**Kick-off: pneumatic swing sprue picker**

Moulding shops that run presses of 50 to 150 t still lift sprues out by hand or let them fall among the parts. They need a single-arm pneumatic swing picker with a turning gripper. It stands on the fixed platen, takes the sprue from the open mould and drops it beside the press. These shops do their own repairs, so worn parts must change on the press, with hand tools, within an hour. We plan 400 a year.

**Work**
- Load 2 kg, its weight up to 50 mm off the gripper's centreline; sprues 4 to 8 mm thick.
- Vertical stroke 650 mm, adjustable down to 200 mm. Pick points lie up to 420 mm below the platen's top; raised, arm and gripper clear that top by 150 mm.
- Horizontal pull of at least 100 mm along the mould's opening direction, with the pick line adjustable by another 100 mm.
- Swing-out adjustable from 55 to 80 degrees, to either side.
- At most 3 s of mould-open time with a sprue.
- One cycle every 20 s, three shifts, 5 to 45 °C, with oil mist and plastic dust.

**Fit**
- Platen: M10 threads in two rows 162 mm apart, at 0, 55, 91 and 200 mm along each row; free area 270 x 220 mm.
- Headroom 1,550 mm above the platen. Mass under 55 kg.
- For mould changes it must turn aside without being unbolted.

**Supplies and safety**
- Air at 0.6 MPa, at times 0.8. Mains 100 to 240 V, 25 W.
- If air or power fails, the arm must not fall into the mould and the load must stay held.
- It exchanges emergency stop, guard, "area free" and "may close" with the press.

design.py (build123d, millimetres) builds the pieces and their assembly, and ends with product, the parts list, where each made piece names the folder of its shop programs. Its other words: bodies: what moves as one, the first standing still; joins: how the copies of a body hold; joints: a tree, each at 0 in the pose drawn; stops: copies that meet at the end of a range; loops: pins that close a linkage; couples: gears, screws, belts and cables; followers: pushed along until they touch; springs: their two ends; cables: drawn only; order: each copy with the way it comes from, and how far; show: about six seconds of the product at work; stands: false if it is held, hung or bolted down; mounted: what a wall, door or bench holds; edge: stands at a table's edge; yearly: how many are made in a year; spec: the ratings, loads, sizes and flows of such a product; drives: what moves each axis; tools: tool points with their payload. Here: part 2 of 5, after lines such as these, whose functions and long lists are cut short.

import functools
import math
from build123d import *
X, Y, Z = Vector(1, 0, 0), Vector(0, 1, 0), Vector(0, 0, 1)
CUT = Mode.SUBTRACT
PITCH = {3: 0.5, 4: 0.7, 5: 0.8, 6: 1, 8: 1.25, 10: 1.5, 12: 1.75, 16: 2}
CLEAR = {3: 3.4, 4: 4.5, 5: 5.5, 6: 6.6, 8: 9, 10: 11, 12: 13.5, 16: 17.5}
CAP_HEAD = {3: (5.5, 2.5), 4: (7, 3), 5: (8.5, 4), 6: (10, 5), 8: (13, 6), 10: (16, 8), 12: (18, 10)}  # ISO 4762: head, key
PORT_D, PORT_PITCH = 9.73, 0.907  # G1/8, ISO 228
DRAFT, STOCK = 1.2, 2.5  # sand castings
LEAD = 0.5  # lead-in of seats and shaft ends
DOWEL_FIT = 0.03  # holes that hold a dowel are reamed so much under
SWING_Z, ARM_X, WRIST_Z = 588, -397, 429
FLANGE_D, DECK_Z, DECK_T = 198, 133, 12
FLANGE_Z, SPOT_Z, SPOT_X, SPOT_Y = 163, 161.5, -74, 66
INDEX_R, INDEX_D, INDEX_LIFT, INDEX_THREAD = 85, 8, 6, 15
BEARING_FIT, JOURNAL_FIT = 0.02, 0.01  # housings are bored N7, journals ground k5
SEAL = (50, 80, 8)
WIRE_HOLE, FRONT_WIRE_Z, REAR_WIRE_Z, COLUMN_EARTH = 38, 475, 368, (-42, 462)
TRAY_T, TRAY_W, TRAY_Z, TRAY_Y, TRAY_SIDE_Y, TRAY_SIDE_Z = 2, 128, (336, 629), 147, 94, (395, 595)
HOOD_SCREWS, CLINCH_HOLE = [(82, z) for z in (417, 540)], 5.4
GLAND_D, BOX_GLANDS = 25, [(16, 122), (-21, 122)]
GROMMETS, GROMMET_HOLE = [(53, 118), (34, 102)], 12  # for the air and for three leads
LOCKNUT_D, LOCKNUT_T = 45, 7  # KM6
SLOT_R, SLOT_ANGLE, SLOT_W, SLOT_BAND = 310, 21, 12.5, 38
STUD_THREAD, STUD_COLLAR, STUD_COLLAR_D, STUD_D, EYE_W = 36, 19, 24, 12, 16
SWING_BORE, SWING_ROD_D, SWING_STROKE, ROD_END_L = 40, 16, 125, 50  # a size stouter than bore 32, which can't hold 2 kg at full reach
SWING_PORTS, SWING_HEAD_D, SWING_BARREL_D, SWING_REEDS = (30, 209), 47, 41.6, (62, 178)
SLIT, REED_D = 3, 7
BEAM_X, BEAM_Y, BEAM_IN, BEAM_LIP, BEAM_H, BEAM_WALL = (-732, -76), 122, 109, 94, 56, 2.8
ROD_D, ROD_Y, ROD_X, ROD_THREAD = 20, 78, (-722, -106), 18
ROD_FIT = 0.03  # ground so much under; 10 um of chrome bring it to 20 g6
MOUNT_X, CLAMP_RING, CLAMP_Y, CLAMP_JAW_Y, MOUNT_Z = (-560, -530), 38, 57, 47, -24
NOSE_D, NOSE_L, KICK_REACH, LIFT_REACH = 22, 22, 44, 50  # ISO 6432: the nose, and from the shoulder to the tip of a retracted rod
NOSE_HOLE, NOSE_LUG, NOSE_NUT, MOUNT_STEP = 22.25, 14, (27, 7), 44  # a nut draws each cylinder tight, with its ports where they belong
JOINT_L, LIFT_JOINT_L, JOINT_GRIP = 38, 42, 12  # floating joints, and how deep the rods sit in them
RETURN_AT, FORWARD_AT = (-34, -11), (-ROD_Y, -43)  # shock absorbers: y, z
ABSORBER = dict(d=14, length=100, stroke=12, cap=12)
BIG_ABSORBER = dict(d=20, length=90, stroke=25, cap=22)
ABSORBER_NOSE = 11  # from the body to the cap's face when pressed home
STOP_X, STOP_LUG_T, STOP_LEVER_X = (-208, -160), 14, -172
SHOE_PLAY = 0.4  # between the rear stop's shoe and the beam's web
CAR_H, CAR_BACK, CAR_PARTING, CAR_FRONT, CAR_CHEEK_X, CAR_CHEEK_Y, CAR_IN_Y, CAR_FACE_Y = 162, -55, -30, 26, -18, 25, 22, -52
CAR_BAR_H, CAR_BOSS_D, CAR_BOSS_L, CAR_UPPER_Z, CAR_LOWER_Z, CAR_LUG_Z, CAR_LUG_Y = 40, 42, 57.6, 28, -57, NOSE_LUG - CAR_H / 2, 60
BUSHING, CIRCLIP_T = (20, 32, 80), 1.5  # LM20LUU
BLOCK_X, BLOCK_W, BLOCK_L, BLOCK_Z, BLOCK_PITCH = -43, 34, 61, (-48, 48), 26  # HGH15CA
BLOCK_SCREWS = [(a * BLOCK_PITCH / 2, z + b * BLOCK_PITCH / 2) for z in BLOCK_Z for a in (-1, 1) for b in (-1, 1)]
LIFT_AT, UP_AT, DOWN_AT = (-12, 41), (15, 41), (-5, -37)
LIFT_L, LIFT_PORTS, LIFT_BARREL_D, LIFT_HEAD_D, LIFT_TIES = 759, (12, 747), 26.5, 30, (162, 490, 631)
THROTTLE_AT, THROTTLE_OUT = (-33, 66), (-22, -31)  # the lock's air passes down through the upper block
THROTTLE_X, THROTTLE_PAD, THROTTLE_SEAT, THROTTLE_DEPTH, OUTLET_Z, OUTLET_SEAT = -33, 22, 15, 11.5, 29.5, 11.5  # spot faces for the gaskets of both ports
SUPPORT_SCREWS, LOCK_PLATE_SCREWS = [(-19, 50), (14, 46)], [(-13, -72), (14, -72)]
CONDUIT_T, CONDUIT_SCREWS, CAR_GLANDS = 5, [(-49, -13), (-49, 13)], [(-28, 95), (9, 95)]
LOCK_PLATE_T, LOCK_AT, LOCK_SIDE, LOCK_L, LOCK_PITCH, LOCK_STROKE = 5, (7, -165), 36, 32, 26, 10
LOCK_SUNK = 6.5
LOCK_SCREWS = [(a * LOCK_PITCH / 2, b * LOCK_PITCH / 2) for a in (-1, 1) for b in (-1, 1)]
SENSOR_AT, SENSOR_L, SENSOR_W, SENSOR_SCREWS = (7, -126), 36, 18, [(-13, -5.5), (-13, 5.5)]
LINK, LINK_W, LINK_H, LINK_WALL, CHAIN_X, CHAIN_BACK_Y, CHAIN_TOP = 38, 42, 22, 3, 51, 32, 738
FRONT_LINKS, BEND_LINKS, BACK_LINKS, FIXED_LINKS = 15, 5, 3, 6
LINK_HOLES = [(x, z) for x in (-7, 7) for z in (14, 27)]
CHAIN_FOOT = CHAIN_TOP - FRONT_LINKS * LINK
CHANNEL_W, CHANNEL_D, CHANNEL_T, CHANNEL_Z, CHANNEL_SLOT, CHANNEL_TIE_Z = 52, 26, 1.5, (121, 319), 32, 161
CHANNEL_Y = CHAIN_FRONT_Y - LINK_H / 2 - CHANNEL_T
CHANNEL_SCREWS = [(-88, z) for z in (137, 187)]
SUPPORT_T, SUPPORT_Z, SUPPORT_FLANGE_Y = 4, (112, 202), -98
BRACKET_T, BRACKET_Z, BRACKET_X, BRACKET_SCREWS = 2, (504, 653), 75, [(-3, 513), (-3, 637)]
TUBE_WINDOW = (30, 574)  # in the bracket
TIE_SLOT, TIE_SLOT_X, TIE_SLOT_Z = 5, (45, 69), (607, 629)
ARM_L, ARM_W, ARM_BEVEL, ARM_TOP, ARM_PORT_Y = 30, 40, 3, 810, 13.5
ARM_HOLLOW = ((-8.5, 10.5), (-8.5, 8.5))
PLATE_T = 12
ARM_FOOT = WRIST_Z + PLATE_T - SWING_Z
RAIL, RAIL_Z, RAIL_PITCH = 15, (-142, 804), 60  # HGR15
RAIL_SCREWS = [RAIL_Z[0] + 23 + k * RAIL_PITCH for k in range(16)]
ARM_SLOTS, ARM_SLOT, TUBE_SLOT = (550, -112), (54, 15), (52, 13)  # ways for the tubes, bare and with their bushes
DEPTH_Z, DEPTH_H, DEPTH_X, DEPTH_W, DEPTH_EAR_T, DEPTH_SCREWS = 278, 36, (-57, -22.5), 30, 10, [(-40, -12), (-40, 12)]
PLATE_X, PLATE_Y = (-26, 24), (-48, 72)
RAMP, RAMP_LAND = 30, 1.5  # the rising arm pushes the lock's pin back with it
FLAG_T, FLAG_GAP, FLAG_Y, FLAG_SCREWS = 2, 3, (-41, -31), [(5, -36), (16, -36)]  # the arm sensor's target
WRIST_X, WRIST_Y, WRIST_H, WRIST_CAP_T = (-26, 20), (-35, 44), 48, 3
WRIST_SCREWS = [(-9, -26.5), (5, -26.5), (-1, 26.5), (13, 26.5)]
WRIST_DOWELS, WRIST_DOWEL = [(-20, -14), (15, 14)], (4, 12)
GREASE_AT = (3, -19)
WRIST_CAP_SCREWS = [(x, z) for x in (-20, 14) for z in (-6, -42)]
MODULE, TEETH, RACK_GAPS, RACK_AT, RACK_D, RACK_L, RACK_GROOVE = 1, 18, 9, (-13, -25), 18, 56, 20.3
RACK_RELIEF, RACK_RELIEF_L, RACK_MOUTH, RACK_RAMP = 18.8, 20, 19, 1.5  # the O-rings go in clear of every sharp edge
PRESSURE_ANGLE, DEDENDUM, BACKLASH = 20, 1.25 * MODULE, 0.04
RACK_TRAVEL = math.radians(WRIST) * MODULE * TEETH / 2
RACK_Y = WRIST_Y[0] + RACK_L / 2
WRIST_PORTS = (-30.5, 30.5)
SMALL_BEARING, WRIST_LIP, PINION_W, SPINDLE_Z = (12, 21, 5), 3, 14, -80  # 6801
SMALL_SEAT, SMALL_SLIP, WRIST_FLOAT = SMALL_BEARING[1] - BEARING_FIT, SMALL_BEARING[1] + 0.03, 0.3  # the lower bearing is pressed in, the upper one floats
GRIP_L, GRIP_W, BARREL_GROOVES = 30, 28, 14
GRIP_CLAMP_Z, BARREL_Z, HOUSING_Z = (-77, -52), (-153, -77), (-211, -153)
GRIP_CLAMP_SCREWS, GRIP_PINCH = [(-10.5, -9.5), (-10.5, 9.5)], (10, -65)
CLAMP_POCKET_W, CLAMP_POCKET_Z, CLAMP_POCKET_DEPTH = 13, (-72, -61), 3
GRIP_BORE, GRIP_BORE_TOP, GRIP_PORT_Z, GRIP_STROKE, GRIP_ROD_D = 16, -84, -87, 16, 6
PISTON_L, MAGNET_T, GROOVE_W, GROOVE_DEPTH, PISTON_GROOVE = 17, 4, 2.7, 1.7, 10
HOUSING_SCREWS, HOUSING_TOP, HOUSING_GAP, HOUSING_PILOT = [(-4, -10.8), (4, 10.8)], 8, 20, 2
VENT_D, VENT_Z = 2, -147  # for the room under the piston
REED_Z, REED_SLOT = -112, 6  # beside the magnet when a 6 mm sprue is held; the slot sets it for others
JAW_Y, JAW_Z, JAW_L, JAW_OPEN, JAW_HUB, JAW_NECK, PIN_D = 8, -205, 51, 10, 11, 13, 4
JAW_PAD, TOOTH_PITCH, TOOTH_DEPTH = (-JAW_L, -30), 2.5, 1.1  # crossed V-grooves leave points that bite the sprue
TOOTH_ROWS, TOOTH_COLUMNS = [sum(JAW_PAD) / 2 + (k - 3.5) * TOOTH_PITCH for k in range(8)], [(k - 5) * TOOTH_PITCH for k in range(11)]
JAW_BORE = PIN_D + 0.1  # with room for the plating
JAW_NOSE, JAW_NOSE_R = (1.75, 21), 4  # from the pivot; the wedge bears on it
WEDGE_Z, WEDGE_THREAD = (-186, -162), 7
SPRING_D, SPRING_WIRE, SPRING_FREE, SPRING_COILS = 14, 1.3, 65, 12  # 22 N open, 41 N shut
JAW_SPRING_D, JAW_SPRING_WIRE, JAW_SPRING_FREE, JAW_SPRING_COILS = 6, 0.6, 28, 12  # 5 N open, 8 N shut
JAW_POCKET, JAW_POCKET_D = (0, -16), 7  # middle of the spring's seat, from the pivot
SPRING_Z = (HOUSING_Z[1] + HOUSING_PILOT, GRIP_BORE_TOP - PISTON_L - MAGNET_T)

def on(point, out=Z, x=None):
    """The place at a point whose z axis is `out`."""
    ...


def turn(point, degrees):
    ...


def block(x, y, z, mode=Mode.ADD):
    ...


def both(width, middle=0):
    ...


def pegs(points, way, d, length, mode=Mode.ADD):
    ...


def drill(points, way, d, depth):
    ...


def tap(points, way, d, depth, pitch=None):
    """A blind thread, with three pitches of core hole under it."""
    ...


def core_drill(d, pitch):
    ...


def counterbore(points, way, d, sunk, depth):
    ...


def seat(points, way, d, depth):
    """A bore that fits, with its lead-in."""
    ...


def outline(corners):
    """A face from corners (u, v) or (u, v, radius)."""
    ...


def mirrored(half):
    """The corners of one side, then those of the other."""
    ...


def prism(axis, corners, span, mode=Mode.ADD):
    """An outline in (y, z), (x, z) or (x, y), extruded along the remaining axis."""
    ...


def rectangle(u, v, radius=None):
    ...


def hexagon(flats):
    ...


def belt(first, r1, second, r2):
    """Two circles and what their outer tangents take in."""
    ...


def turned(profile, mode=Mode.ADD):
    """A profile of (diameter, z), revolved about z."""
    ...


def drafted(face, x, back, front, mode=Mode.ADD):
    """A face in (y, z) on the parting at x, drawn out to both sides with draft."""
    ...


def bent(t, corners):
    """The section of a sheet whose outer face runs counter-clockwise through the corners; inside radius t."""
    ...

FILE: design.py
def make_guide_rod():
    d, length = ROD_D - ROD_FIT, ROD_X[1] - ROD_X[0]
    with BuildPart() as rod:
        turned([(0, 0), (ROD_D - 2, 0), (d, 1), (d, length - 1), (ROD_D - 2, length), (0, length)])
        tap([(0, 0, 0)], Z, 8, ROD_THREAD)
        tap([(0, 0, length)], -Z, 8, ROD_THREAD)
    return rod.part


def rod_clamp(span, way, lever_x):
    """Bore, slit and screw hole of a clamp on the guide rod at y = way * ROD_Y."""
    seat([(span[0], way * ROD_Y, 0)], X, ROD_D + 0.02, span[1] - span[0])
    block(span, sorted((way * ROD_Y, way * (CLAMP_JAW_Y - 1))), both(SLIT), CUT)
    drill([(lever_x, way * CLAMP_Y, 0)], Z, CLEAR[8], CLAMP_RING)
    drill([(lever_x, way * CLAMP_Y, 0)], -Z, 8, 2 * CLAMP_RING)


def make_cylinder_mount():
    ring = CLAMP_RING / 2
    with BuildPart() as mount:
        prism("x", mirrored([(ROD_Y + ring, MOUNT_Z, 14), (ROD_Y + ring, ring, 14), (CLAMP_JAW_Y, ring, 2), (CLAMP_JAW_Y, -SLIT / 2), (ring, -SLIT / 2, 6), (ring, ring, 14)]), MOUNT_X)
        for way in (1, -1):
            rod_clamp(MOUNT_X, way, sum(MOUNT_X) / 2)
        block((MOUNT_X[0] + NOSE_LUG, MOUNT_X[1]), both(MOUNT_STEP), (MOUNT_Z, ring), CUT)
        drill([(MOUNT_X[0], 0, 0)], X, NOSE_HOLE, NOSE_LUG)
        drill([(MOUNT_X[0], *RETURN_AT)], X, ABSORBER["d"], MOUNT_X[1] - MOUNT_X[0])
    return mount.part


def make_rear_stop():
    """The flat shoe of its lug runs in the near beam's channel, so it can't roll on its rod."""
    ring, shoe, low = CLAMP_RING / 2, SHOE_PLAY - BEAM_IN, FORWARD_AT[1] - 10
    with BuildPart() as stop:
        prism("x", [(-ROD_Y - ring, -ring, 14), (-CLAMP_JAW_Y, -ring, 2), (-CLAMP_JAW_Y, ring, 2), (-ROD_Y - ring, ring, 14)], STOP_X)
        lug = [(shoe, ring, 1), (shoe, -ring, 1), (-ROD_Y - 10, -ring, 9), (-ROD_Y - 10, low, 8), (-ROD_Y + 10, low, 8), (-ROD_Y + 10, -ring, 9), (-CLAMP_JAW_Y - 3, -ring), (-CLAMP_JAW_Y - 3, ring)]
        prism("x", lug, (STOP_X[0], STOP_X[0] + STOP_LUG_T))
        rod_clamp(STOP_X, -1, STOP_LEVER_X)
        drill([(STOP_X[0], *FORWARD_AT)], X, 8, STOP_LUG_T)
    return stop.part


# ---------------------------------------------------------------- carriage

CAR_BOSS_X = (CAR_BACK, CAR_BACK + CAR_BOSS_L)


def carriage_body():
    """The casting, parted across the guide rods, with stock on the faces that seat."""
    top, back, face = CAR_H / 2 + STOCK, CAR_BACK - STOCK, CAR_FACE_Y - STOCK
    with BuildPart() as body:
        drafted(outline(rectangle(both(2 * CAR_CHEEK_Y), both(2 * top), 2)), CAR_PARTING, back, CAR_CHEEK_X)
        drafted(outline(rectangle(both(2 * ROD_Y), both(CAR_BAR_H - 2), 2)), CAR_PARTING, back, CAR_PARTING)
        for y in both(2 * ROD_Y):
            drafted(Pos(y, 0) * Face(Wire.make_circle(CAR_BOSS_D / 2)), CAR_PARTING, back, CAR_BOSS_X[1] + STOCK)
        drafted(outline(rectangle(both(22, FORWARD_AT[0]), (FORWARD_AT[1] - 11, -10), 9)), CAR_PARTING, CAR_PARTING, CAR_BOSS_X[1] + STOCK)
        for z in ((CAR_UPPER_Z, top), (-top, CAR_LOWER_Z)):
            drafted(outline(rectangle((face, -CAR_IN_Y), z, 2)), CAR_PARTING, CAR_PARTING, CAR_FRONT)
        drafted(Pos(*THROTTLE_AT) * Face(Wire.make_circle(THROTTLE_PAD / 2)), CAR_PARTING, THROTTLE_X - 2, CAR_PARTING)
        drafted(outline(rectangle((CAR_IN_Y - 4, CAR_LUG_Y), (-top, CAR_LUG_Z + STOCK), 2)), CAR_PARTING, back, CAR_PARTING)  # roots the lift cylinder's lug
        drafted(outline(rectangle((CAR_IN_Y, CAR_LUG_Y), (-top, CAR_LUG_Z + STOCK), 2)), CAR_PARTING, CAR_PARTING, CAR_FRONT)
    return body.part


def make_carriage():
    body, top = carriage_body(), CAR_H / 2
    with BuildPart() as carriage:
        add(body)
        block((CAR_BACK, 50), both(300), both(CAR_H), Mode.INTERSECT)
        for z in ((CAR_UPPER_Z - 1, top), (-top, CAR_LOWER_Z + 1)):
            block((CAR_PARTING - 1, 50), (CAR_FACE_Y - 5, CAR_FACE_Y), z, CUT)
        for y in ((-110, CAR_FACE_Y - 4), (-CAR_FACE_Y + 4, 110)):
            block((CAR_BOSS_X[1], 50), y, (FORWARD_AT[1] - 12, CAR_BOSS_D / 2 + 1), CUT)
        block((BLOCK_X, 50), both(BLOCK_W + 1), both(CAR_H), CUT)
        seat([(CAR_BACK, y, 0) for y in both(2 * ROD_Y)], X, BUSHING[1], CAR_BOSS_L)
        counterbore([(CAR_BACK, y, z) for y, z in BLOCK_SCREWS], X, 4, 4.5, BLOCK_X - CAR_BACK)
        drill([(CAR_BACK, 0, 0)], X, 8, BLOCK_X - CAR_BACK)
        drill([(CAR_PARTING, *FORWARD_AT)], X, ABSORBER["d"], CAR_BOSS_X[1] - CAR_PARTING)
        drill([(*LIFT_AT, -top)], Z, NOSE_HOLE, NOSE_LUG)
        drill([(*LIFT_AT, CAR_LUG_Z)], Z, LIFT_HEAD_D + 1, STOCK + 1.5)
        drill([(*UP_AT, -top)], Z, ABSORBER["d"], 20)
        drill([(*DOWN_AT, top)], -Z, BIG_ABSORBER["d"], top - CAR_UPPER_Z + 1)
        tap([(x, y, top) for x, y in CONDUIT_SCREWS], -Z, 5, 10)
        tap([(x, CAR_FACE_Y, z) for x, z in SUPPORT_SCREWS + LOCK_PLATE_SCREWS], Y, 5, 10)
        drill([(THROTTLE_X, *THROTTLE_AT)], -X, THROTTLE_SEAT, STOCK)
        tap([(THROTTLE_X, *THROTTLE_AT)], X, PORT_D, THROTTLE_DEPTH, PORT_PITCH)
        tap([(*THROTTLE_OUT, top)], -Z, 8, 8.5)
        drill([(*THROTTLE_OUT, top)], -Z, core_drill(8, PITCH[8]), top - CAR_UPPER_Z - 10)
        drill([(*THROTTLE_OUT, CAR_UPPER_Z)], Z, 5, 10)
        drill([(*THROTTLE_OUT, -top)], Z, OUTLET_SEAT, top + OUTLET_Z)  # reached through the lower block
    return carriage.part


def make_conduit_plate():
    """Holds the conduits; its notch steadies the lift cylinder's barrel."""
    (x, y), notch = LIFT_AT, LIFT_BARREL_D / 2 + 0.25
    with BuildPart() as plate:
        prism("z", [(CAR_BACK, -CAR_IN_Y, 3), (BLOCK_X + 10, -CAR_IN_Y, 3), (BLOCK_X + 10, CAR_IN_Y, 3), (x + 8, CAR_IN_Y, 2), (x + 8, y - notch, 2), (x - notch, y - notch, notch - 0.1),
                    (x - notch, y + notch, notch - 0.1), (CAR_FRONT - 8, y + notch, 3), (CAR_FRONT + 3, 76, 5), (CAR_FRONT + 3, 116, 10), (CAR_BACK + 6, 116, 10), (CAR_BACK + 6, 60, 20), (CAR_BACK, 40, 20)], (0, CONDUIT_T))
        prism("z", rectangle((x - notch - 9.5, x), both(10, y), 4.5), (0, CONDUIT_T), CUT)  # for the tube along the barrel
        drill([(x, y, 0) for x, y in CONDUIT_SCREWS], Z, CLEAR[5], CONDUIT_T)
        drill([(x, y, 0) for x, y in CAR_GLANDS], Z, GLAND_D + 0.5, CONDUIT_T)
    return plate.part


def make_lock_plate():
    (x, z), half = LOCK_AT, LOCK_SIDE / 2 + 1
    with BuildPart() as plate:
        prism("y", [(-27, -55, 2), (21, -55, 2), (21, -84, 5), (4, -117, 5), (4, z + half + 2, 3), (x + half, z + half, 3), (x + half, z - half, 3), (x - half, z - half, 3), (-27, z + half, 10)],
              (CAR_FACE_Y - LOCK_PLATE_T, CAR_FACE_Y))
        drill([(u, CAR_FACE_Y, v) for u, v in LOCK_PLATE_SCREWS], -Y, CLEAR[5], LOCK_PLATE_T)
        drill([(x, CAR_FACE_Y, z)], -Y, 10.5, LOCK_PLATE_T)
        drill([(x + u, CAR_FACE_Y, z + v) for u, v in LOCK_SCREWS], -Y, 4, LOCK_PLATE_T)
        drill([(SENSOR_AT[0] + u, CAR_FACE_Y, SENSOR_AT[1] + v) for u, v in SENSOR_SCREWS], -Y, 3, LOCK_PLATE_T)
    return plate.part


def make_chain_support():
    corner, (low, high) = CHAIN_X + CHANNEL_W / 2 + SUPPORT_T, SUPPORT_Z
    with BuildPart() as support:
        prism("z", bent(SUPPORT_T, [(corner, SUPPORT_FLANGE_Y), (corner, CAR_FACE_Y), (-29, CAR_FACE_Y)]), (24, high))
        prism("y", [(-29, 24, 2), (20, 24, 2), (20, 50, 4), (corner - 11, 62, 30), (corner - 11, low), (corner, low), (corner, high), (corner - 32, high, 5),
                    (corner - 32, 125, 5), (-29, 122, 34)], (SUPPORT_FLANGE_Y, CAR_FACE_Y), Mode.INTERSECT)
        drill([(x, CAR_FACE_Y, z) for x, z in SUPPORT_SCREWS], -Y, CLEAR[5], SUPPORT_T)
        drill([(corner, y, z) for y, z in CHANNEL_SCREWS], -X, CLEAR[4], SUPPORT_T)
    return support.part


def make_chain_channel():
    (left, right), back, (low, high) = both(CHANNEL_W, CHAIN_X), CHANNEL_Y + CHANNEL_D, CHANNEL_Z
    with BuildPart() as channel:
        prism("z", bent(CHANNEL_T, [(left, back), (left, CHANNEL_Y), (right, CHANNEL_Y), (right, back)]), CHANNEL_Z)
        prism("x", [(CHANNEL_Y, low), (back, low, 4), (back, high, 4), (CHANNEL_Y, high)], (left, right), Mode.INTERSECT)
        with BuildSketch(Plane.XZ.offset(-CHANNEL_Y)):
            with Locations(*[(CHAIN_X, z) for z in (CHANNEL_TIE_Z, CHAIN_FOOT + LINK_HOLES[0][1], CHAIN_FOOT + LINK_HOLES[1][1])]):
                SlotOverall(CHANNEL_SLOT, CLEAR[4])
        extrude(amount=-CHANNEL_T, mode=CUT)
        drill([(right, y, z) for y, z in CHANNEL_SCREWS], -X, CLINCH_HOLE, CHANNEL_T)
    return channel.part


# ---------------------------------------------------------------- arm

CHAIN_HEAD = CHAIN_TOP - (BACK_LINKS - 1) * LINK
BRACKET_CHAIN_SCREWS = [(CHAIN_X + x, CHAIN_HEAD - z) for x, z in LINK_HOLES[::3]]


def arm_section():
    """Thick walls take the screws of rail and bracket, two ports those of the foot plate."""
    x, y, bevel = ARM_L / 2, ARM_W / 2, ARM_BEVEL
    flute = lambda u, v: [(u - 1, v), (u, v - math.copysign(0.7, v)), (u + 1, v)]
    near = [(bevel - x, -y), *flute(-6, -y), *flute(6, -y), (x - bevel, -y), (x, bevel - y)]
    with BuildSketch() as section:
        add(outline(near + [(x, y - bevel)] + [(u, -v) for u, v in reversed(near[:-1])] + [(-x, y - bevel), (-x, bevel - y)]))
        add(outline(rectangle(*ARM_HOLLOW, 1)), mode=CUT)
        for u in (-1, 1):
            for v in (-1, 1):
                add(outline([(u * 5, v * 11, 0.8), (u * 12, v * 11, 0.8), (u * 12, v * 15.5, 0.8), (u * 10.5, v * 17, 0.8), (u * 5, v * 17, 0.8)]), mode=CUT)
        with Locations(*[(0, v) for v in both(2 * ARM_PORT_Y)]):
            Circle(core_drill(5, PITCH[5]) / 2, mode=CUT)
    return section.sketch


def make_arm():
    with BuildPart() as arm:
        prism("z", arm_section(), (ARM_FOOT, ARM_TOP))
        drill([(0, y, ARM_FOOT) for y in both(2 * ARM_PORT_Y)], Z, 5, 16)
        drill([(-ARM_L / 2, 0, z) for z in RAIL_SCREWS], X, 4, 8)
        drill([(ARM_L / 2, y, z) for y, z in BRACKET_SCREWS], -X, 4, 6)
        with BuildSketch(Plane.YZ.offset(ARM_L / 2)):
            with Locations(*[(0, z) for z in ARM_SLOTS]):
                SlotOverall(*ARM_SLOT, rotation=90)
        extrude(amount=-6, mode=CUT)
    return arm.part


def make_chain_bracket():
    x, y, (low, high) = ARM_L / 2, CHAIN_BACK_Y - LINK_H / 2, BRACKET_Z
    with BuildPart() as bracket:
        prism("z", bent(BRACKET_T, [(BRACKET_X, y), (x, y), (x, -15)]), BRACKET_Z)
        prism("y", [(x, low), (x + 9, low), (BRACKET_X, low + 60, 3), (BRACKET_X, high, 2), (x, high)], both(2 * ARM_W), Mode.INTERSECT)
        drill([(x, v, z) for v, z in BRACKET_SCREWS], X, CLEAR[4], BRACKET_T)
        drill([(u, y, z) for u, z in BRACKET_CHAIN_SCREWS], -Y, CLEAR[4], BRACKET_T)
        with BuildSketch(Plane.YZ.offset(x)):
            with Locations((0, ARM_SLOTS[0])):
                SlotOverall(*ARM_SLOT, rotation=90)
        extrude(amount=BRACKET_T, mode=CUT)
        with BuildSketch(Plane.XZ.offset(-y)):
            with Locations(TUBE_WINDOW):
                SlotOverall(*ARM_SLOT, rotation=90)
            (left, right), (foot, head) = TIE_SLOT_X, TIE_SLOT_Z
            with Locations(((left + right) / 2, foot + TIE_SLOT / 2)):
                SlotOverall(right - left, TIE_SLOT)
            with Locations((right - TIE_SLOT / 2, (foot + head) / 2)):
                RectangleRounded(TIE_SLOT, head - foot, 1)
        extrude(amount=BRACKET_T, mode=CUT)
    return bracket.part


def rail_flank(play):
    """One side of the rail's head and waist in (x, y), from the top of the head inward."""
    top, half = -ARM_L / 2 - RAIL, RAIL / 2
    return [(top + 4, half), (top + 6 - play, half - 2 + play)]


def make_depth_stop():
    """Hooks round the rail's head; two screws draw the slit shut."""
    (back, front), side, top = DEPTH_X, DEPTH_W / 2, -ARM_L / 2 - RAIL - 0.2
    grip = [(back + 4, SLIT / 2 + 0.1, 1.55), (top, SLIT / 2 + 0.1), (top, RAIL / 2, 1.6), (*rail_flank(0)[0], 1.6), rail_flank(0.2)[1], (front + 1, rail_flank(0.2)[1][1])]
    with BuildPart() as stop:
        prism("z", rectangle(DEPTH_X, both(DEPTH_W), 1.5), both(DEPTH_H))
        prism("z", [(back, 2 - side), (back, -30, 6), (-30, DOWN_AT[1] - 11, 10), (DOWN_AT[0] + 12, DOWN_AT[1] - 11, 10), (DOWN_AT[0] + 12, -24, 8), (front, -24, 5.5), (front, 2 - side)], both(DEPTH_EAR_T))
        prism("z", grip + [(c[0], -c[1], *c[2:]) for c in reversed(grip)], both(DEPTH_H), CUT)
        drill([(x, -side, z) for x, z in DEPTH_SCREWS], Y, CLEAR[6], side)
        drill([(x, 0, z) for x, z in DEPTH_SCREWS], Y, 6, side)
    return stop.part


def make_foot_plate():
    edge, run = PLATE_Y[0], (PLATE_T - RAMP_LAND) * math.tan(math.radians(RAMP))
    with BuildPart() as plate:
        prism("z", rectangle(PLATE_X, PLATE_Y, 4), (0, PLATE_T))
        prism("x", [(edge, RAMP_LAND), (edge + run, PLATE_T), (edge, PLATE_T)], PLATE_X, CUT)
        seat([(x, y, 0) for x, y in WRIST_DOWELS], Z, WRIST_DOWEL[0] + 0.03, PLATE_T)
        counterbore([(0, y, 0) for y in both(2 * ARM_PORT_Y)], Z, 5, 5.5, PLATE_T)
        counterbore([(x, y, PLATE_T) for x, y in WRIST_SCREWS], -Z, 4, 4.5, PLATE_T)
        drill([(0, 0, 0)], Z, 16, 1)  # clears the upper bearing's inner ring
        drill([(*LIFT_AT, 0)], Z, 10, PLATE_T)
        drill([(x, y, 0) for x, y in FLAG_SCREWS], Z, 4, PLATE_T)
    return plate.part


def make_sensor_flag():
    """Stands before the arm sensor's end when the arm is raised; its slots set the gap."""
    back, middle = SENSOR_AT[0] + SENSOR_L / 2 + FLAG_GAP + FLAG_T, SENSOR_AT[1] + SWING_Z - WRIST_Z
    (near, far), (low, high), tip = FLAG_Y, both(SENSOR_W + 2, middle), CAR_FACE_Y - LOCK_PLATE_T - SENSOR_W
    with BuildPart() as flag:
        prism("y", bent(FLAG_T, [(FLAG_SCREWS[0][0] - 7, PLATE_T), (back, PLATE_T), (back, high)]), (tip, far))
        prism("x", [(near, PLATE_T), (far, PLATE_T), (far, high, 3), (tip, high, 3), (tip, low, 3), (near, low, 3)], both(2 * back), Mode.INTERSECT)
        with BuildSketch(Plane.XY.offset(PLATE_T)):
            with Locations(*FLAG_SCREWS):
                SlotCenterToCenter(2, CLEAR[4])
        extrude(amount=FLAG_T, mode=CUT)
    return flag.part


# ---------------------------------------------------------------- wrist

RACK_BORE_L, CAP_SEAL_DEPTH = RACK_L + RACK_TRAVEL, 1.15
RACK_LEAD_IN = [(RACK_MOUTH, WRIST_Y[0] + CAP_SEAL_DEPTH), (RACK_D, WRIST_Y[0] + CAP_SEAL_DEPTH + RACK_RAMP)]  # diameter and y
RACK_RECESS = [(RACK_D, -RACK_RELIEF_L / 2 - RACK_RAMP), *[(RACK_RELIEF, y) for y in both(RACK_RELIEF_L)], (RACK_D, RACK_RELIEF_L / 2 + RACK_RAMP)]


def make_wrist_body():
    """The rack piston's bore is relieved where it crosses that of the pinion."""
    mouth, end = (RACK_AT[0], WRIST_Y[0], RACK_AT[1]), WRIST_Y[0] + RACK_BORE_L
    with BuildPart() as bore:
        turned([(0, RACK_LEAD_IN[0][1]), *RACK_LEAD_IN, *RACK_RECESS, (RACK_D, end), (0, end)])
    with BuildPart() as body:
        prism("z", rectangle(WRIST_X, WRIST_Y), (-WRIST_H, 0))
        seat([(0, 0, 0)], -Z, SMALL_SLIP, WRIST_H - WRIST_LIP - SMALL_BEARING[2])
        drill([(0, 0, 0)], -Z, SMALL_SEAT, WRIST_H - WRIST_LIP)
        drill([(0, 0, 0)], -Z, 18, WRIST_H)
        add(on((RACK_AT[0], 0, RACK_AT[1]), Y) * bore.part, mode=CUT)
        drill([mouth], Y, RACK_D + 4.5, CAP_SEAL_DEPTH)  # for the cap's O-ring
        drill([(WRIST_X[0], *GREASE_AT)], X, 4, RACK_AT[0] - WRIST_X[0])
        drill([(x, y, 0) for x, y in WRIST_DOWELS], -Z, WRIST_DOWEL[0] - DOWEL_FIT, WRIST_DOWEL[1] / 2 + 2)
        ports = [(WRIST_X[1], y, RACK_AT[1]) for y in WRIST_PORTS]
        tap(ports, -X, 5, 6)
        drill(ports, -X, 2.5, WRIST_X[1] - RACK_AT[0] - 5)
        tap([(x, y, 0) for x, y in WRIST_SCREWS], -Z, 4, 10)
        tap([(x, WRIST_Y[0], z) for x, z in WRIST_CAP_SCREWS], Y, 4, 11)
    return body.part


def make_wrist_cap():
    with BuildPart() as cap:
        prism("y", rectangle(WRIST_X, (-WRIST_H, 0), 2), (-WRIST_CAP_T, 0))
        drill([(x, 0, z) for x, z in WRIST_CAP_SCREWS], -Y, CLEAR[4], WRIST_CAP_T)
    return cap.part


def o_ring_groove(d, bore, at):
    """Four corners of a piston's groove, in the direction of rising z."""
    floor = bore - 2 * GROOVE_DEPTH
    return [(d, at - GROOVE_W / 2), (floor, at - GROOVE_W / 2), (floor, at + GROOVE_W / 2), (d, at + GROOVE_W / 2)]


def rack_profile():
    d, end = RACK_D - 0.06, RACK_L / 2
    half = [*o_ring_groove(d, RACK_D, RACK_GROOVE), (d, end - 5), (d - 1, end - 4.5), (11, end - 4.5), (11, end), (0, end)]
    return [(a, -z) for a, z in reversed(half)] + half


RACK_PITCH_X, RACK_FLAT = -RACK_AT[0] - MODULE * TEETH / 2, 33
RACK_GAP_Z = [(k - 6) * math.pi * MODULE - RACK_Y for k in range(RACK_GAPS)]  # at rest the seventh gap faces the pinion


def rack_gap(depth):
    """Half the width of a gap, so deep under the pitch line."""
    return math.pi * MODULE / 4 + BACKLASH / 2 - depth * math.tan(math.radians(PRESSURE_ANGLE))


def make_rack_piston():
    """Along z, with its teeth toward +x."""
    with BuildPart() as rack:
        turned(rack_profile())
        block((RACK_PITCH_X + MODULE, RACK_D), both(RACK_D), both(RACK_FLAT), CUT)
        with BuildSketch(Plane.XZ):
            with Locations(*[(RACK_PITCH_X, z) for z in RACK_GAP_Z]):
                Polygon((-DEDENDUM, -rack_gap(DEDENDUM)), (MODULE, -rack_gap(-MODULE)), (MODULE, rack_gap(-MODULE)), (-DEDENDUM, rack_gap(DEDENDUM)), align=None)
        extrude(amount=RACK_D, both=True, mode=CUT)
    return rack.part


def pinion_profile():
    d, journal, width = SMALL_BEARING[0] - 0.03, SMALL_BEARING[0] + JOURNAL_FIT, SMALL_BEARING[2]
    low, high = WRIST_LIP + width - WRIST_H, -width - WRIST_FLOAT
    tip, (first, last) = MODULE * (TEETH + 2), both(PINION_W, RACK_AT[1])
    return [(0, SPINDLE_Z), (d - 1, SPINDLE_Z), (d, SPINDLE_Z + LEAD), (d, low - width - 1), (journal, low - width), (journal, low), (14.5, low), (14.5, first), (tip, first), (tip, last),
            (14.5, last), (14.5, high), (journal, high), (journal, -WRIST_FLOAT - LEAD), (journal - 1, -WRIST_FLOAT), (0, -WRIST_FLOAT)]


SPINDLE_FLAT, SPINDLE_FLAT_W = 5, 8


def make_pinion_shaft():
    """Involute teeth; the second flat, with the wrist's tubes swapped, turns the gripper the other way for the other side's swing."""
    pitch, pressure = MODULE * TEETH / 2, math.radians(PRESSURE_ANGLE)
    base, root, tip = pitch * math.cos(pressure), pitch - DEDENDUM, pitch + MODULE + 0.4
    involute = lambda a: math.tan(a) - a
    half_gap = lambda r: math.pi / TEETH / 2 + BACKLASH / 2 / pitch - involute(pressure) + involute(math.acos(min(base / r, 1)))
    flank = [(r * math.cos(half_gap(r)), r * math.sin(half_gap(r))) for r in (root, base, *[base + (tip - base) * k / 4 for k in (1, 2, 3, 4)])]
    with BuildPart() as shaft:
        turned(pinion_profile())
        with BuildSketch(Plane.XY.offset(RACK_AT[1])):
            with PolarLocations(0, TEETH):
                Polygon(*[(x, -y) for x, y in flank], *reversed(flank), align=None, rotation=180 / TEETH)
        extrude(amount=PINION_W / 2, both=True, mode=CUT)
        for x, y in (((-10, -SPINDLE_FLAT), both(20)), (both(20), (-10, -SPINDLE_FLAT))):
            block(x, y, both(SPINDLE_FLAT_W, GRIP_PINCH[1]), CUT)
    return shaft.part


# ---------------------------------------------------------------- gripper

def make_gripper_clamp():
    """Pinched on the wrist's shaft, and clocked by a set screw on its flat."""
    low, high = GRIP_CLAMP_Z
    with BuildPart() as clamp:
        prism("z", rectangle(both(GRIP_L), both(GRIP_W), 1.5), GRIP_CLAMP_Z)
        seat([(0, 0, high)], -Z, SMALL_BEARING[0], high - low)
        block((0, GRIP_L), both(SLIT), GRIP_CLAMP_Z, CUT)
        counterbore([(x, y, high) for x, y in GRIP_CLAMP_SCREWS], -Z, 3, 7, high - low)
        counterbore([(GRIP_PINCH[0], GRIP_W / 2, GRIP_PINCH[1])], -Y, 4, 5, GRIP_W / 2)
        drill([(GRIP_PINCH[0], 0, GRIP_PINCH[1])], -Y, 4, GRIP_W / 2)
        prism("y", rectangle(both(CLAMP_POCKET_W), CLAMP_POCKET_Z, 1.6), (-GRIP_W / 2, CLAMP_POCKET_DEPTH - GRIP_W / 2), CUT)
        drill([(-GRIP_L / 2, 0, GRIP_PINCH[1])], X, 5, GRIP_L / 2)
    return clamp.part


def make_gripper_barrel():
    low, high = BARREL_Z
    with BuildPart() as barrel:
        prism("z", rectangle(both(GRIP_L), both(GRIP_W)), BARREL_Z)
        for x in both(BARREL_GROOVES):
            for y in both(GRIP_W):
                prism("z", [(x - 1, y), (x, y - math.copysign(1, y)), (x + 1, y)], BARREL_Z, CUT)
        seat([(0, 0, low)], Z, GRIP_BORE, GRIP_BORE_TOP - low)
        seat([(0, 0, high)], -Z, SMALL_BEARING[0], high - SPINDLE_Z + 0.5)  # the wrist's shaft centres it
        tap([(x, y, high) for x, y in GRIP_CLAMP_SCREWS], -Z, 3, 8)
        tap([(x, y, low) for x, y in HOUSING_SCREWS], Z, 3, 9)
        drill([(GRIP_L / 2, 0, GRIP_PORT_Z)], -X, 5, GRIP_L / 2 - 5)
        drill([(GRIP_L / 2, 0, VENT_Z)], -X, VENT_D, GRIP_L / 2 - 5)
        tap([(-GRIP_L / 2, 9.5, REED_Z)], X, 3, 5.5)
    return barrel.part


PISTON_ROD_D = GRIP_ROD_D - 0.04


def piston_profile(rod=PISTON_ROD_D):
    d, top, shoulder, tip = GRIP_BORE - 0.06, GRIP_BORE_TOP, WEDGE_Z[1], WEDGE_Z[1] - WEDGE_THREAD
    return [(0, tip), (4, tip), (5, tip + LEAD), (5, shoulder - 1.5), (3.8, shoulder - 1.5), (3.8, shoulder), (rod, shoulder),
            (rod, top - PISTON_L), (d, top - PISTON_L), *o_ring_groove(d, GRIP_BORE, top - PISTON_GROOVE), (d, top - 6), (d - 1, top - 5.5), (8, top - 5.5), (8, top), (0, top)]


def make_gripper_piston():
    with BuildPart() as piston:
        turned(piston_profile())
    return piston.part


def make_gripper_spring():
    with BuildPart() as spring:
        turned(rectangle((SPRING_D - 2 * SPRING_WIRE, SPRING_D), (0, SPRING_Z[1] - SPRING_Z[0])))
    return spring.part


def make_jaw_housing():
    low, high = HOUSING_Z
    with BuildPart() as housing:
        prism("x", mirrored([(GRIP_W / 2, low, 4), (GRIP_W / 2, high)]), both(GRIP_L))
        pegs([(0, 0, high)], Z, GRIP_BORE - 0.06, HOUSING_PILOT)
        prism("y", mirrored([(HOUSING_GAP / 2, low - 1), (HOUSING_GAP / 2, high - HOUSING_TOP, 3.1)]), both(GRIP_W), CUT)
        drill([(0, 0, high + HOUSING_PILOT)], -Z, GRIP_ROD_D, HOUSING_TOP + HOUSING_PILOT)
        drill([(x, y, high) for x, y in HOUSING_SCREWS], -Z, CLEAR[3], HOUSING_TOP)
        drill([(-GRIP_L / 2, y, JAW_Z) for y in both(2 * JAW_Y)], X, PIN_D - DOWEL_FIT, GRIP_L)
    return housing.part


OPEN_NOSE = turn(JAW_NOSE, JAW_OPEN)
WEDGE_SLOPE = (JAW_NOSE[0] - OPEN_NOSE[0]) / (GRIP_STROKE + JAW_NOSE[1] - OPEN_NOSE[1])


def wedge_flank(z):
    """Half the wedge's thickness at a height, when it lies between the noses of the open jaws."""
    return JAW_Y + OPEN_NOSE[0] + (z - JAW_Z - OPEN_NOSE[1]) * WEDGE_SLOPE - JAW_NOSE_R * math.hypot(1, WEDGE_SLOPE)


def make_wedge():
    """Pushes the jaws' tails apart; at 13 degrees a side it lets go by itself."""
    with BuildPart() as wedge:
        prism("x", mirrored([(wedge_flank(z), z, 0.8) for z in WEDGE_Z]), both(JAW_NECK + 3))
        tap([(0, 0, WEDGE_Z[1])], -Z, 5, WEDGE_THREAD + 1.5)
    return wedge.part


def make_jaw():
    """Drawn shut, about its pivot."""
    tip, heel = JAW_PAD
    finger = lambda back, top: [(back, top), (-2, top), (-2, heel + 6, 4), (-JAW_Y, heel), (-JAW_Y, tip), (back - 2.5, tip, 2), (back, heel, 10)]
    vee = lambda at: [(at - TOOTH_DEPTH, -JAW_Y), (at, TOOTH_DEPTH - JAW_Y), (at + TOOTH_DEPTH, -JAW_Y)]
    with BuildSketch() as neck:
        add(outline(finger(3.5, 0)))
        add(belt((0, 0), JAW_HUB / 2, JAW_NOSE, JAW_NOSE_R))
        fillet([v for v in neck.vertices() if -JAW_HUB / 2 < v.Y < -3], 2.7)
    with BuildPart() as jaw:
        prism("x", finger(2, -10), both(GRIP_L))
        prism("x", neck.sketch, both(JAW_NECK))
        pegs([(0.2 - HOUSING_GAP / 2, 0, 0)], X, 7, HOUSING_GAP - 0.4)
        drill([(-HOUSING_GAP / 2, 0, 0)], X, JAW_BORE, HOUSING_GAP)
        drill([(0, *JAW_POCKET)], -Y, JAW_POCKET_D, 3)
        for z in TOOTH_ROWS:
            prism("x", [corner[::-1] for corner in vee(z)], both(GRIP_L), CUT)
        for x in TOOTH_COLUMNS:
            prism("z", vee(x), (tip, heel + 2), CUT)
    return jaw.part


JAW_SEAT = turn(JAW_POCKET, JAW_OPEN)
JAW_SPRING_L = 2 * (JAW_Y + JAW_SEAT[0]) - JAW_SPRING_D * math.tan(math.radians(JAW_OPEN))


def make_jaw_spring():
    """Opens the jaws, and keeps their noses on the wedge."""
    with BuildPart() as spring:
        turned(rectangle((JAW_SPRING_D - 2 * JAW_SPRING_WIRE, JAW_SPRING_D), (0, JAW_SPRING_L)))
    return spring.part


# ---------------------------------------------------------------- standard parts

def shank(d, length):
    tip = min(0.12 * d, 0.6)
    return [(0, -length), (d - 2 * tip, -length), (d, tip - length), (d, 0)]

@functools.cache
def cap_screw(d, length):
    head, key = CAP_HEAD[d]
    with BuildPart() as screw:
        turned([*shank(d, length), (head, 0), (head, 0.9 * d), (head - 0.18 * d, d), (0, d)])
        prism("z", hexagon(key), (0.45 * d, d), CUT)
    return screw.part


@functools.cache
def button_screw(d, length):
    head, high = 1.9 * d, 0.55 * d
    with BuildPart() as screw:
        turned([*shank(d, length), (head, 0), (head, 0.15 * high), (0.88 * head, 0.45 * high), (0.65 * head, 0.8 * high), (0.42 * head, high), (0, high)])
        prism("z", hexagon(0.6 * d), (0.3 * high, high), CUT)
    return screw.part


@functools.cache
def nut(d, flats, high):
    with BuildPart() as part:
        turned([(d, 0), (flats, 0), (1.16 * flats, 0.05 * flats), (1.16 * flats, high - 0.05 * flats), (flats, high), (d, high)])
        prism("z", hexagon(flats), (0, high), Mode.INTERSECT)
    return part.part


@functools.cache
def ring(bore, outside, high):
    with BuildPart() as part:
        turned([(bore, 0), (outside, 0), (outside, high), (bore, high)])
    return part.part


@functools.cache
def dowel(d, length):
    with BuildPart() as pin:
        turned([(0, 0), (0.8 * d, 0), (d, 0.1 * d), (d, length - 0.1 * d), (0.8 * d, length), (0, length)])
    return pin.part


@functools.cache
def o_ring(bore, cord):
    with BuildPart() as part:
        Torus((bore + cord) / 2, cord / 2)
    return part.part


@functools.cache
def inner_ring(bore, outside, width):
    shoulder = bore + 0.3 * (outside - bore)
    with BuildPart() as part:
        turned([(bore + 0.6, 0), (shoulder, 0), (shoulder, width), (bore + 0.6, width), (bore, width - 0.3), (bore, 0.3)])
    return part.part


@functools.cache
def outer_ring(bore, outside, width):
    """With its balls and seals."""
    lip, shoulder = bore + 0.3 * (outside - bore) + 0.1, bore + 0.72 * (outside - bore)
    with BuildPart() as part:
        turned([(lip, 0.3), (shoulder, 0.3), (shoulder, 0), (outside - 0.6, 0), (outside, 0.3), (outside, width - 0.3), (outside - 0.6, width), (shoulder, width),
                (shoulder, width - 0.3), (lip, width - 0.3)])
    return part.part


@functools.cache
def spacer(d, flats, length, stud):
    """A hexagon spacer with a stud at its foot and a thread in its head."""
    with BuildPart() as part:
        prism("z", hexagon(flats), (0, length))
        pegs([(0, 0, 0)], -Z, d, stud)
        drill([(0, 0, length)], -Z, d, 6)
    return part.part


def key(width, high, length, _):
    with BuildPart() as part:
        with BuildSketch():
            SlotOverall(length, width)
        extrude(amount=high)
    return part.part


def make_lock_screw():
    with BuildPart() as bolt:
        turned([*shank(16, 45), (0, 0)])
        prism("z", hexagon(24), (0, 10))
    return bolt.part


def set_screw(d, length):
    with BuildPart() as screw:
        turned([*shank(d, length), (0, 0)])
        prism("z", hexagon(d / 2), (-d / 2, 0), CUT)
    return screw.part


def make_shaft_nut():
    with BuildPart() as part:
        turned([(30, 0), (38, 0), (LOCKNUT_D, 2), (LOCKNUT_D, LOCKNUT_T), (30, LOCKNUT_T)])
        with PolarLocations(LOCKNUT_D / 2, 4):
            Box(4, 5, 2 * LOCKNUT_T + 2, mode=CUT)
    return part.part


def make_shaft_seal():
    bore, outside, width = SEAL
    with BuildPart() as seal:
        turned([(bore - 0.4, 2), (bore + 4, 0), (outside + 0.3, 0), (outside + 0.3, width), (bore + 3, width)])
    return seal.part


def make_circlip():
    with BuildPart() as clip:
        add(ring(BUSHING[1] - 1.5, BUSHING[1] + 5, CIRCLIP_T))
        block((0, 30), both(4), (0, CIRCLIP_T), CUT)
    return clip.part


def make_clinch_nut():
    with BuildPart() as part:
        turned([(4, -0.9), (CLINCH_HOLE, -0.9), (CLINCH_HOLE, 0), (7.9, 0), (7.9, 2), (4, 2)])
    return part.part


def make_bushing():
    (bore, outside, length), inner = BUSHING, CAR_BOSS_L / 2
    half = [(outside, inner), (outside - 1.5, inner), (outside - 1.5, inner + 1.6), (outside, inner + 1.6), (outside, length / 2 - LEAD), (outside - 1, length / 2), (bore + 1, length / 2), (bore, length / 2 - 1)]
    with BuildPart() as bushing:
        turned(half + [(d, -z) for d, z in reversed(half)])
    return bushing.part


def rail_section(play=0.0):
    top, half = -ARM_L / 2 - RAIL, RAIL / 2
    side = [(top - play, half - 1.2 + play), (top + 1.2, half + play), *[(x + play, y + play) for x, y in rail_flank(0)], (top + 8, half - 2 + play), (top + 10, half + play), (-ARM_L / 2, half + play)]
    return side + [(x, -y) for x, y in reversed(side)]


def make_rail():
    with BuildPart() as rail:
        prism("z", rail_section(), RAIL_Z)
        holes = [(-ARM_L / 2 - RAIL, 0, z) for z in RAIL_SCREWS]
        drill(holes, X, CLEAR[4], RAIL)
        drill(holes, X, 7.5, 5.3)
    return rail.part


def make_guide_block():
    with BuildPart() as part:
        block((BLOCK_X, -19.3), both(BLOCK_W), both(40))
        block((BLOCK_X + 0.5, -19.3), both(BLOCK_W - 1), both(BLOCK_L))
        prism("z", rail_section(0.03), both(BLOCK_L), CUT)
        drill([(BLOCK_X, y, z - BLOCK_Z[0]) for y, z in BLOCK_SCREWS[:4]], X, 4, 5.5)
    return part.part


def make_arm_cap():
    x, y = ARM_L / 2, ARM_W / 2
    with BuildPart() as cap:
        prism("z", mirrored([(x - ARM_BEVEL, -y), (x, ARM_BEVEL - y), (x, y - ARM_BEVEL), (x - ARM_BEVEL, y)]), (0, 2))
        prism("z", rectangle(*[(a - 0.04, b + 0.04) for a, b in ARM_HOLLOW], 1.2), (-10, 0))
    return cap.part


def make_slot_bush():
    with BuildPart() as bush:
        with BuildSketch():
            SlotOverall(ARM_SLOT[0] + 0.06, ARM_SLOT[1] + 0.06)
            SlotOverall(*TUBE_SLOT, mode=CUT)
        extrude(amount=-4.5)
    return bush.part


def make_wire_bush():
    with BuildPart() as bush:
        turned([(WIRE_HOLE - 5, -11), (WIRE_HOLE - 1, -11), (WIRE_HOLE + 0.06, -10), (WIRE_HOLE + 0.06, 0), (WIRE_HOLE + 4, 0), (WIRE_HOLE + 4, 1.5), (WIRE_HOLE - 5, 1.5, 1)])
    return bush.part


def make_clinch_stud():
    with BuildPart() as stud:
        turned([(0, 0), (4, 0), (4, 9.5), (3.1, 10), (0, 10)])
    return stud.part


def make_slot_nut():
    with BuildPart() as part:
        add(nut(12, 18, 10.8))
        turned([(12, 10.8), (17, 10.8), (14.4, 14.4), (12, 14.4)])
    return part.part


def make_grommet():
    with BuildPart() as grommet:
        turned([(8.6, -2), (15, -2), (16, 0), (GROMMET_HOLE, 0), (GROMMET_HOLE, TRAY_T), (14, TRAY_T), (GROMMET_HOLE, TRAY_T + 2), (8.6, TRAY_T + 2)])
    return grommet.part


def make_clamp_lever():
    """M8 x 36, with its handle toward +x."""
    with BuildPart() as lever:
        turned([*shank(8, 36), (14, 0), (14, 4), (18, 5), (17.5, 22, 4), (0, 24)])
        with BuildSketch(Plane.YZ.offset(4)):
            with Locations((0, 15)):
                RectangleRounded(12, 11, 3)
        with BuildSketch(Plane.YZ.offset(70)):
            with Locations((0, 31)):
                RectangleRounded(9, 8, 3)
        loft()
        with Locations((70, 0, 31)):
            Sphere(6.2)
    return lever.part


# ---------------------------------------------------------------- cylinders, absorbers and lock

def round_cylinder(bore, barrel, head, length, rod, stroke, ports):
    """The shoulder at z = 0, the nose below it and the ports toward +x."""
    end = length - 28
    with BuildPart() as part:
        turned([(rod + 0.05, -NOSE_L), (NOSE_D - 1.5, -NOSE_L), (NOSE_D, 0.75 - NOSE_L), (NOSE_D, 0), (head, 0), (head, 26), (barrel, 28), (barrel, end + 2), (head, end + 4), (head, length - 2), (head - 4, length),
                (0, length), (0, end), (bore, end), (bore, end - stroke - 20), (rod + 0.05, end - stroke - 20)])
        pegs([(rod / 2 + 1, 0, z) for z in ports], X, 13, head / 2 - rod / 2)
        drill([(head / 2 + 1, 0, z) for z in ports], -X, PORT_D, 7.5)
        for z, room in zip(ports, (end - stroke - 19, end - 1)):  # passages
            pegs([(rod / 2 + 2, 0, min(z, room))], Z, 2.5, abs(room - z), CUT)
    return part.part


def piston_rod(bore, rod, top, tip, thread):
    with BuildPart() as part:
        turned([(0, tip), (thread - 1.2, tip), (thread, tip + 0.6), (thread, tip + 22), (rod, tip + 22.01), (rod, top - 20), (bore - 0.06, top - 20), (bore - 0.06, top), (0, top)])
    return part.part


KICK_HEAD_D, KICK_BARREL_D = 25, 21.4
KICK_TIP, LIFT_TIP = MOUNT_X[0] - (ARM_X + CAR_BACK - JOINT_L + JOINT_GRIP), -LIFT_REACH
KICK_OUT = -KICK_TIP - KICK_REACH  # the kick's piston stands so far out when the carriage lies on the return absorber
SWING_TIP = SLOT_R - ROD_END_L + 18


def make_swing_cylinder():
    """From its rear eye, ports toward +y."""
    head, barrel, gland = SWING_HEAD_D, SWING_BARREL_D, SWING_ROD_D + 0.05
    with BuildPart() as part:
        turned([(0, 16), (head - 4, 16), (head, 18), (head, 44), (barrel, 45), (barrel, 196), (head, 197), (head, 220), (head - 2, 221), (32, 221), (32, 245), (30, 246),
                (gland, 246), (gland, 66 + SWING_STROKE), (SWING_BORE, 66 + SWING_STROKE), (SWING_BORE, 46), (0, 46)])
        prism("x", mirrored([(14, -14, 13.9), (14, 17)]), both(EYE_W))
        drill([(-EYE_W, 0, 0)], X, STUD_D, 2 * EYE_W)
        pegs([(0, 10, z) for z in SWING_PORTS], Y, 14, head / 2 - 9)
        drill([(0, head / 2 + 1, z) for z in SWING_PORTS], -Y, PORT_D, 10)
        pegs([(0, 16, SWING_PORTS[0]), (0, 16, SWING_PORTS[1] - 19)], Z, 3, 19, CUT)  # passages
    return part.part


def make_swing_rod():
    tip, piston = SWING_TIP, SWING_BORE - 0.06
    with BuildPart() as part:
        turned([(0, 46), (piston, 46), (piston, 66), (SWING_ROD_D, 66), (SWING_ROD_D, tip - 26), (12, tip - 26), (12, tip - 0.6), (10.8, tip), (0, tip)])
    return part.part


def make_rod_end():
    with BuildPart() as part:
        turned([(0, -ROD_END_L), (22, -ROD_END_L), (22, 6.5 - ROD_END_L), (17.5, 8.5 - ROD_END_L), (17.5, -17), (11.5, -12), (0, -12)])
        with BuildSketch(Plane.YZ):
            Circle(15)
        extrude(amount=6, both=True)
        pegs([(-EYE_W / 2, 0, 0)], X, 15.4, EYE_W)
        drill([(-EYE_W, 0, 0)], X, STUD_D, 2 * EYE_W)
        drill([(0, 0, -ROD_END_L)], Z, 12, 24)
    return part.part


def floating_joint(d, length):
    with BuildPart() as part:
        turned([*shank(d, 11), (24, 0), (24, 14), (0, 14)])
        prism("z", hexagon(22), (14, 24))
        prism("z", hexagon(2 * d - 3), (24, length))
        drill([(0, 0, length)], -Z, d, JOINT_GRIP + 2)
    return part.part


def absorber_body(d, length, stroke, cap):
    rod = 0.3 * d + 0.05
    with BuildPart() as part:
        turned([(0, -length), (d - 2, -length), (d, 1 - length), (d, -1), (d - 2, 0), (rod, 0), (rod, -10), (d - 4, -10), (d - 4, -14 - stroke), (0, -14 - stroke)])
    return part.part


def absorber_plunger(d, length, stroke, cap):
    """From the face of its cap."""
    rod, end = 0.3 * d, -ABSORBER_NOSE - stroke - 14
    with BuildPart() as part:
        turned([(0, end), (d - 4.1, end), (d - 4.1, end + 4), (rod, end + 4), (rod, -10), (cap, -10), (cap, 0, cap / 4), (0, 0)])
    return part.part


def make_lock_cylinder():
    half, end = LOCK_SIDE / 2, 14 + LOCK_STROKE
    with BuildPart() as part:
        prism("z", rectangle(both(LOCK_SIDE), both(LOCK_SIDE), 5), (0, LOCK_L))
        with PolarLocations(half, 4):  # sensor grooves
            with Locations((0, 0, LOCK_L - 8)):
                Box(5, 5, 16, mode=CUT)
        turned([(0, 0), (10.05, 0), (10.05, 9), (20, 9), (20, end), (6.05, end), (6.05, LOCK_L), (0, LOCK_L)], CUT)
        drill([(x, y, LOCK_L) for x, y in LOCK_SCREWS], -Z, CLEAR[4], LOCK_L)
        drill([(x, y, LOCK_L) for x, y in LOCK_SCREWS], -Z, 7.5, LOCK_SUNK)
        drill([(-half, 0, 7)], X, 5, 10)
    return part.part


def make_lock_pin():
    """With its piston and pull knob; a spring inside pushes it toward -z."""
    tip = -LOCK_PLATE_T - LOCK_STROKE
    with BuildPart() as part:
        turned([(0, tip), (8, tip), (10, tip + 1), (10, 9), (19.94, 9), (19.94, 14), (6, 14), (6, LOCK_L + 5), (13, LOCK_L + 5), (15, LOCK_L + 11), (30, LOCK_L + 13, 1.5), (30, LOCK_L + 20, 3),
                (16, LOCK_L + 21), (14, LOCK_L + 19), (0, LOCK_L + 19)])
    return part.part


def make_index_body():
    with BuildPart() as part:
        prism("z", hexagon(16), (0, 7))
        pegs([(0, 0, 0)], -Z, 12, INDEX_THREAD)
        turned([(0, -INDEX_THREAD), (INDEX_D + 0.05, -INDEX_THREAD), (INDEX_D + 0.05, -12), (9.6, -12), (9.6, INDEX_LIFT - 8), (INDEX_D + 0.05, INDEX_LIFT - 8), (INDEX_D + 0.05, 7), (0, 7)], CUT)
    return part.part


def make_index_pin():
    tip = DECK_Z - INDEX_LIFT + 1 - SPOT_Z
    with BuildPart() as part:
        turned([(0, tip), (INDEX_D - 2, tip), (INDEX_D, tip + 1), (INDEX_D, -12), (9.5, -12), (9.5, -8), (INDEX_D, -8), (INDEX_D, 7.1), (11, 7.1), (11, 14, 2), (0, 14)])
        with Locations(on((0, 0, 25), X)):
            Torus(14, 1.7)
    return part.part


# ---------------------------------------------------------------- air fittings and valves

@functools.cache
def throttle_stem():
    """Thread, needle and knob of a G1/8 flow control."""
    with BuildPart() as part:
        turned([(4, -7), (PORT_D - 1, -7), (PORT_D, -6.5), (PORT_D, 0), (10, 0), (10, 21), (5, 21), (5, 31), (9, 31), (9, 37), (8, 38), (0, 38), (0, 14), (4, 14)])
        prism("z", hexagon(12), (0, 4))
        prism("z", hexagon(11), (19, 23))
        drill([(0, 0, 0)], Z, 4, 4)
        drill([(0, 0, BANJO_Z)], X, 3, 6)
    return part.part


BANJO_Z, BANJO_REACH, ELBOW_Z, ELBOW_REACH = 11.5, 27, 9, 17


@functools.cache
def throttle_banjo(tube):
    with BuildPart() as part:
        pegs([(0, 0, 4)], Z, 15, 15)
        pegs([(0, 0, BANJO_Z)], X, tube + 5, BANJO_REACH - 3)
        pegs([(BANJO_REACH - 3, 0, BANJO_Z)], X, tube + 3, 3)
        drill([(0, 0, 4)], Z, 10, 15)
        drill([(0, 0, BANJO_Z)], X, 3, BANJO_REACH)
        drill([(BANJO_REACH, 0, BANJO_Z)], -X, tube + 0.1, 14)
    return part.part


@functools.cache
def elbow(thread, tube):
    """A push-in elbow with its mouth toward +x."""
    length, body = (4 if thread == 5 else 7), tube + 4.5
    with BuildPart() as part:
        pegs([(0, 0, 0)], -Z, thread, length)
        prism("z", hexagon(max(thread + 2.3, 8)), (0, 2.6))
        pegs([(0, 0, 2.6)], Z, body + 0.4, ELBOW_Z + body / 2 - 2.2)
        pegs([(0, 0, ELBOW_Z)], X, body, ELBOW_REACH)
        drill([(0, 0, -length)], Z, tube / 2, length + ELBOW_Z + tube / 4)
        drill([(ELBOW_REACH, 0, ELBOW_Z)], -X, tube + 0.1, ELBOW_REACH - 0.5)
    return part.part


def make_small_throttle():
    """An M5 elbow with a needle, its lock nut and its knob."""
    with BuildPart() as part:
        add(elbow(5, 6))
        prism("z", hexagon(7), (14, 17))
        turned([(0, 17), (3, 17), (3, 22), (5.5, 22), (5.5, 26), (0, 26)])
    return part.part


FITTING_L, BRANCH_Z = 17, 12
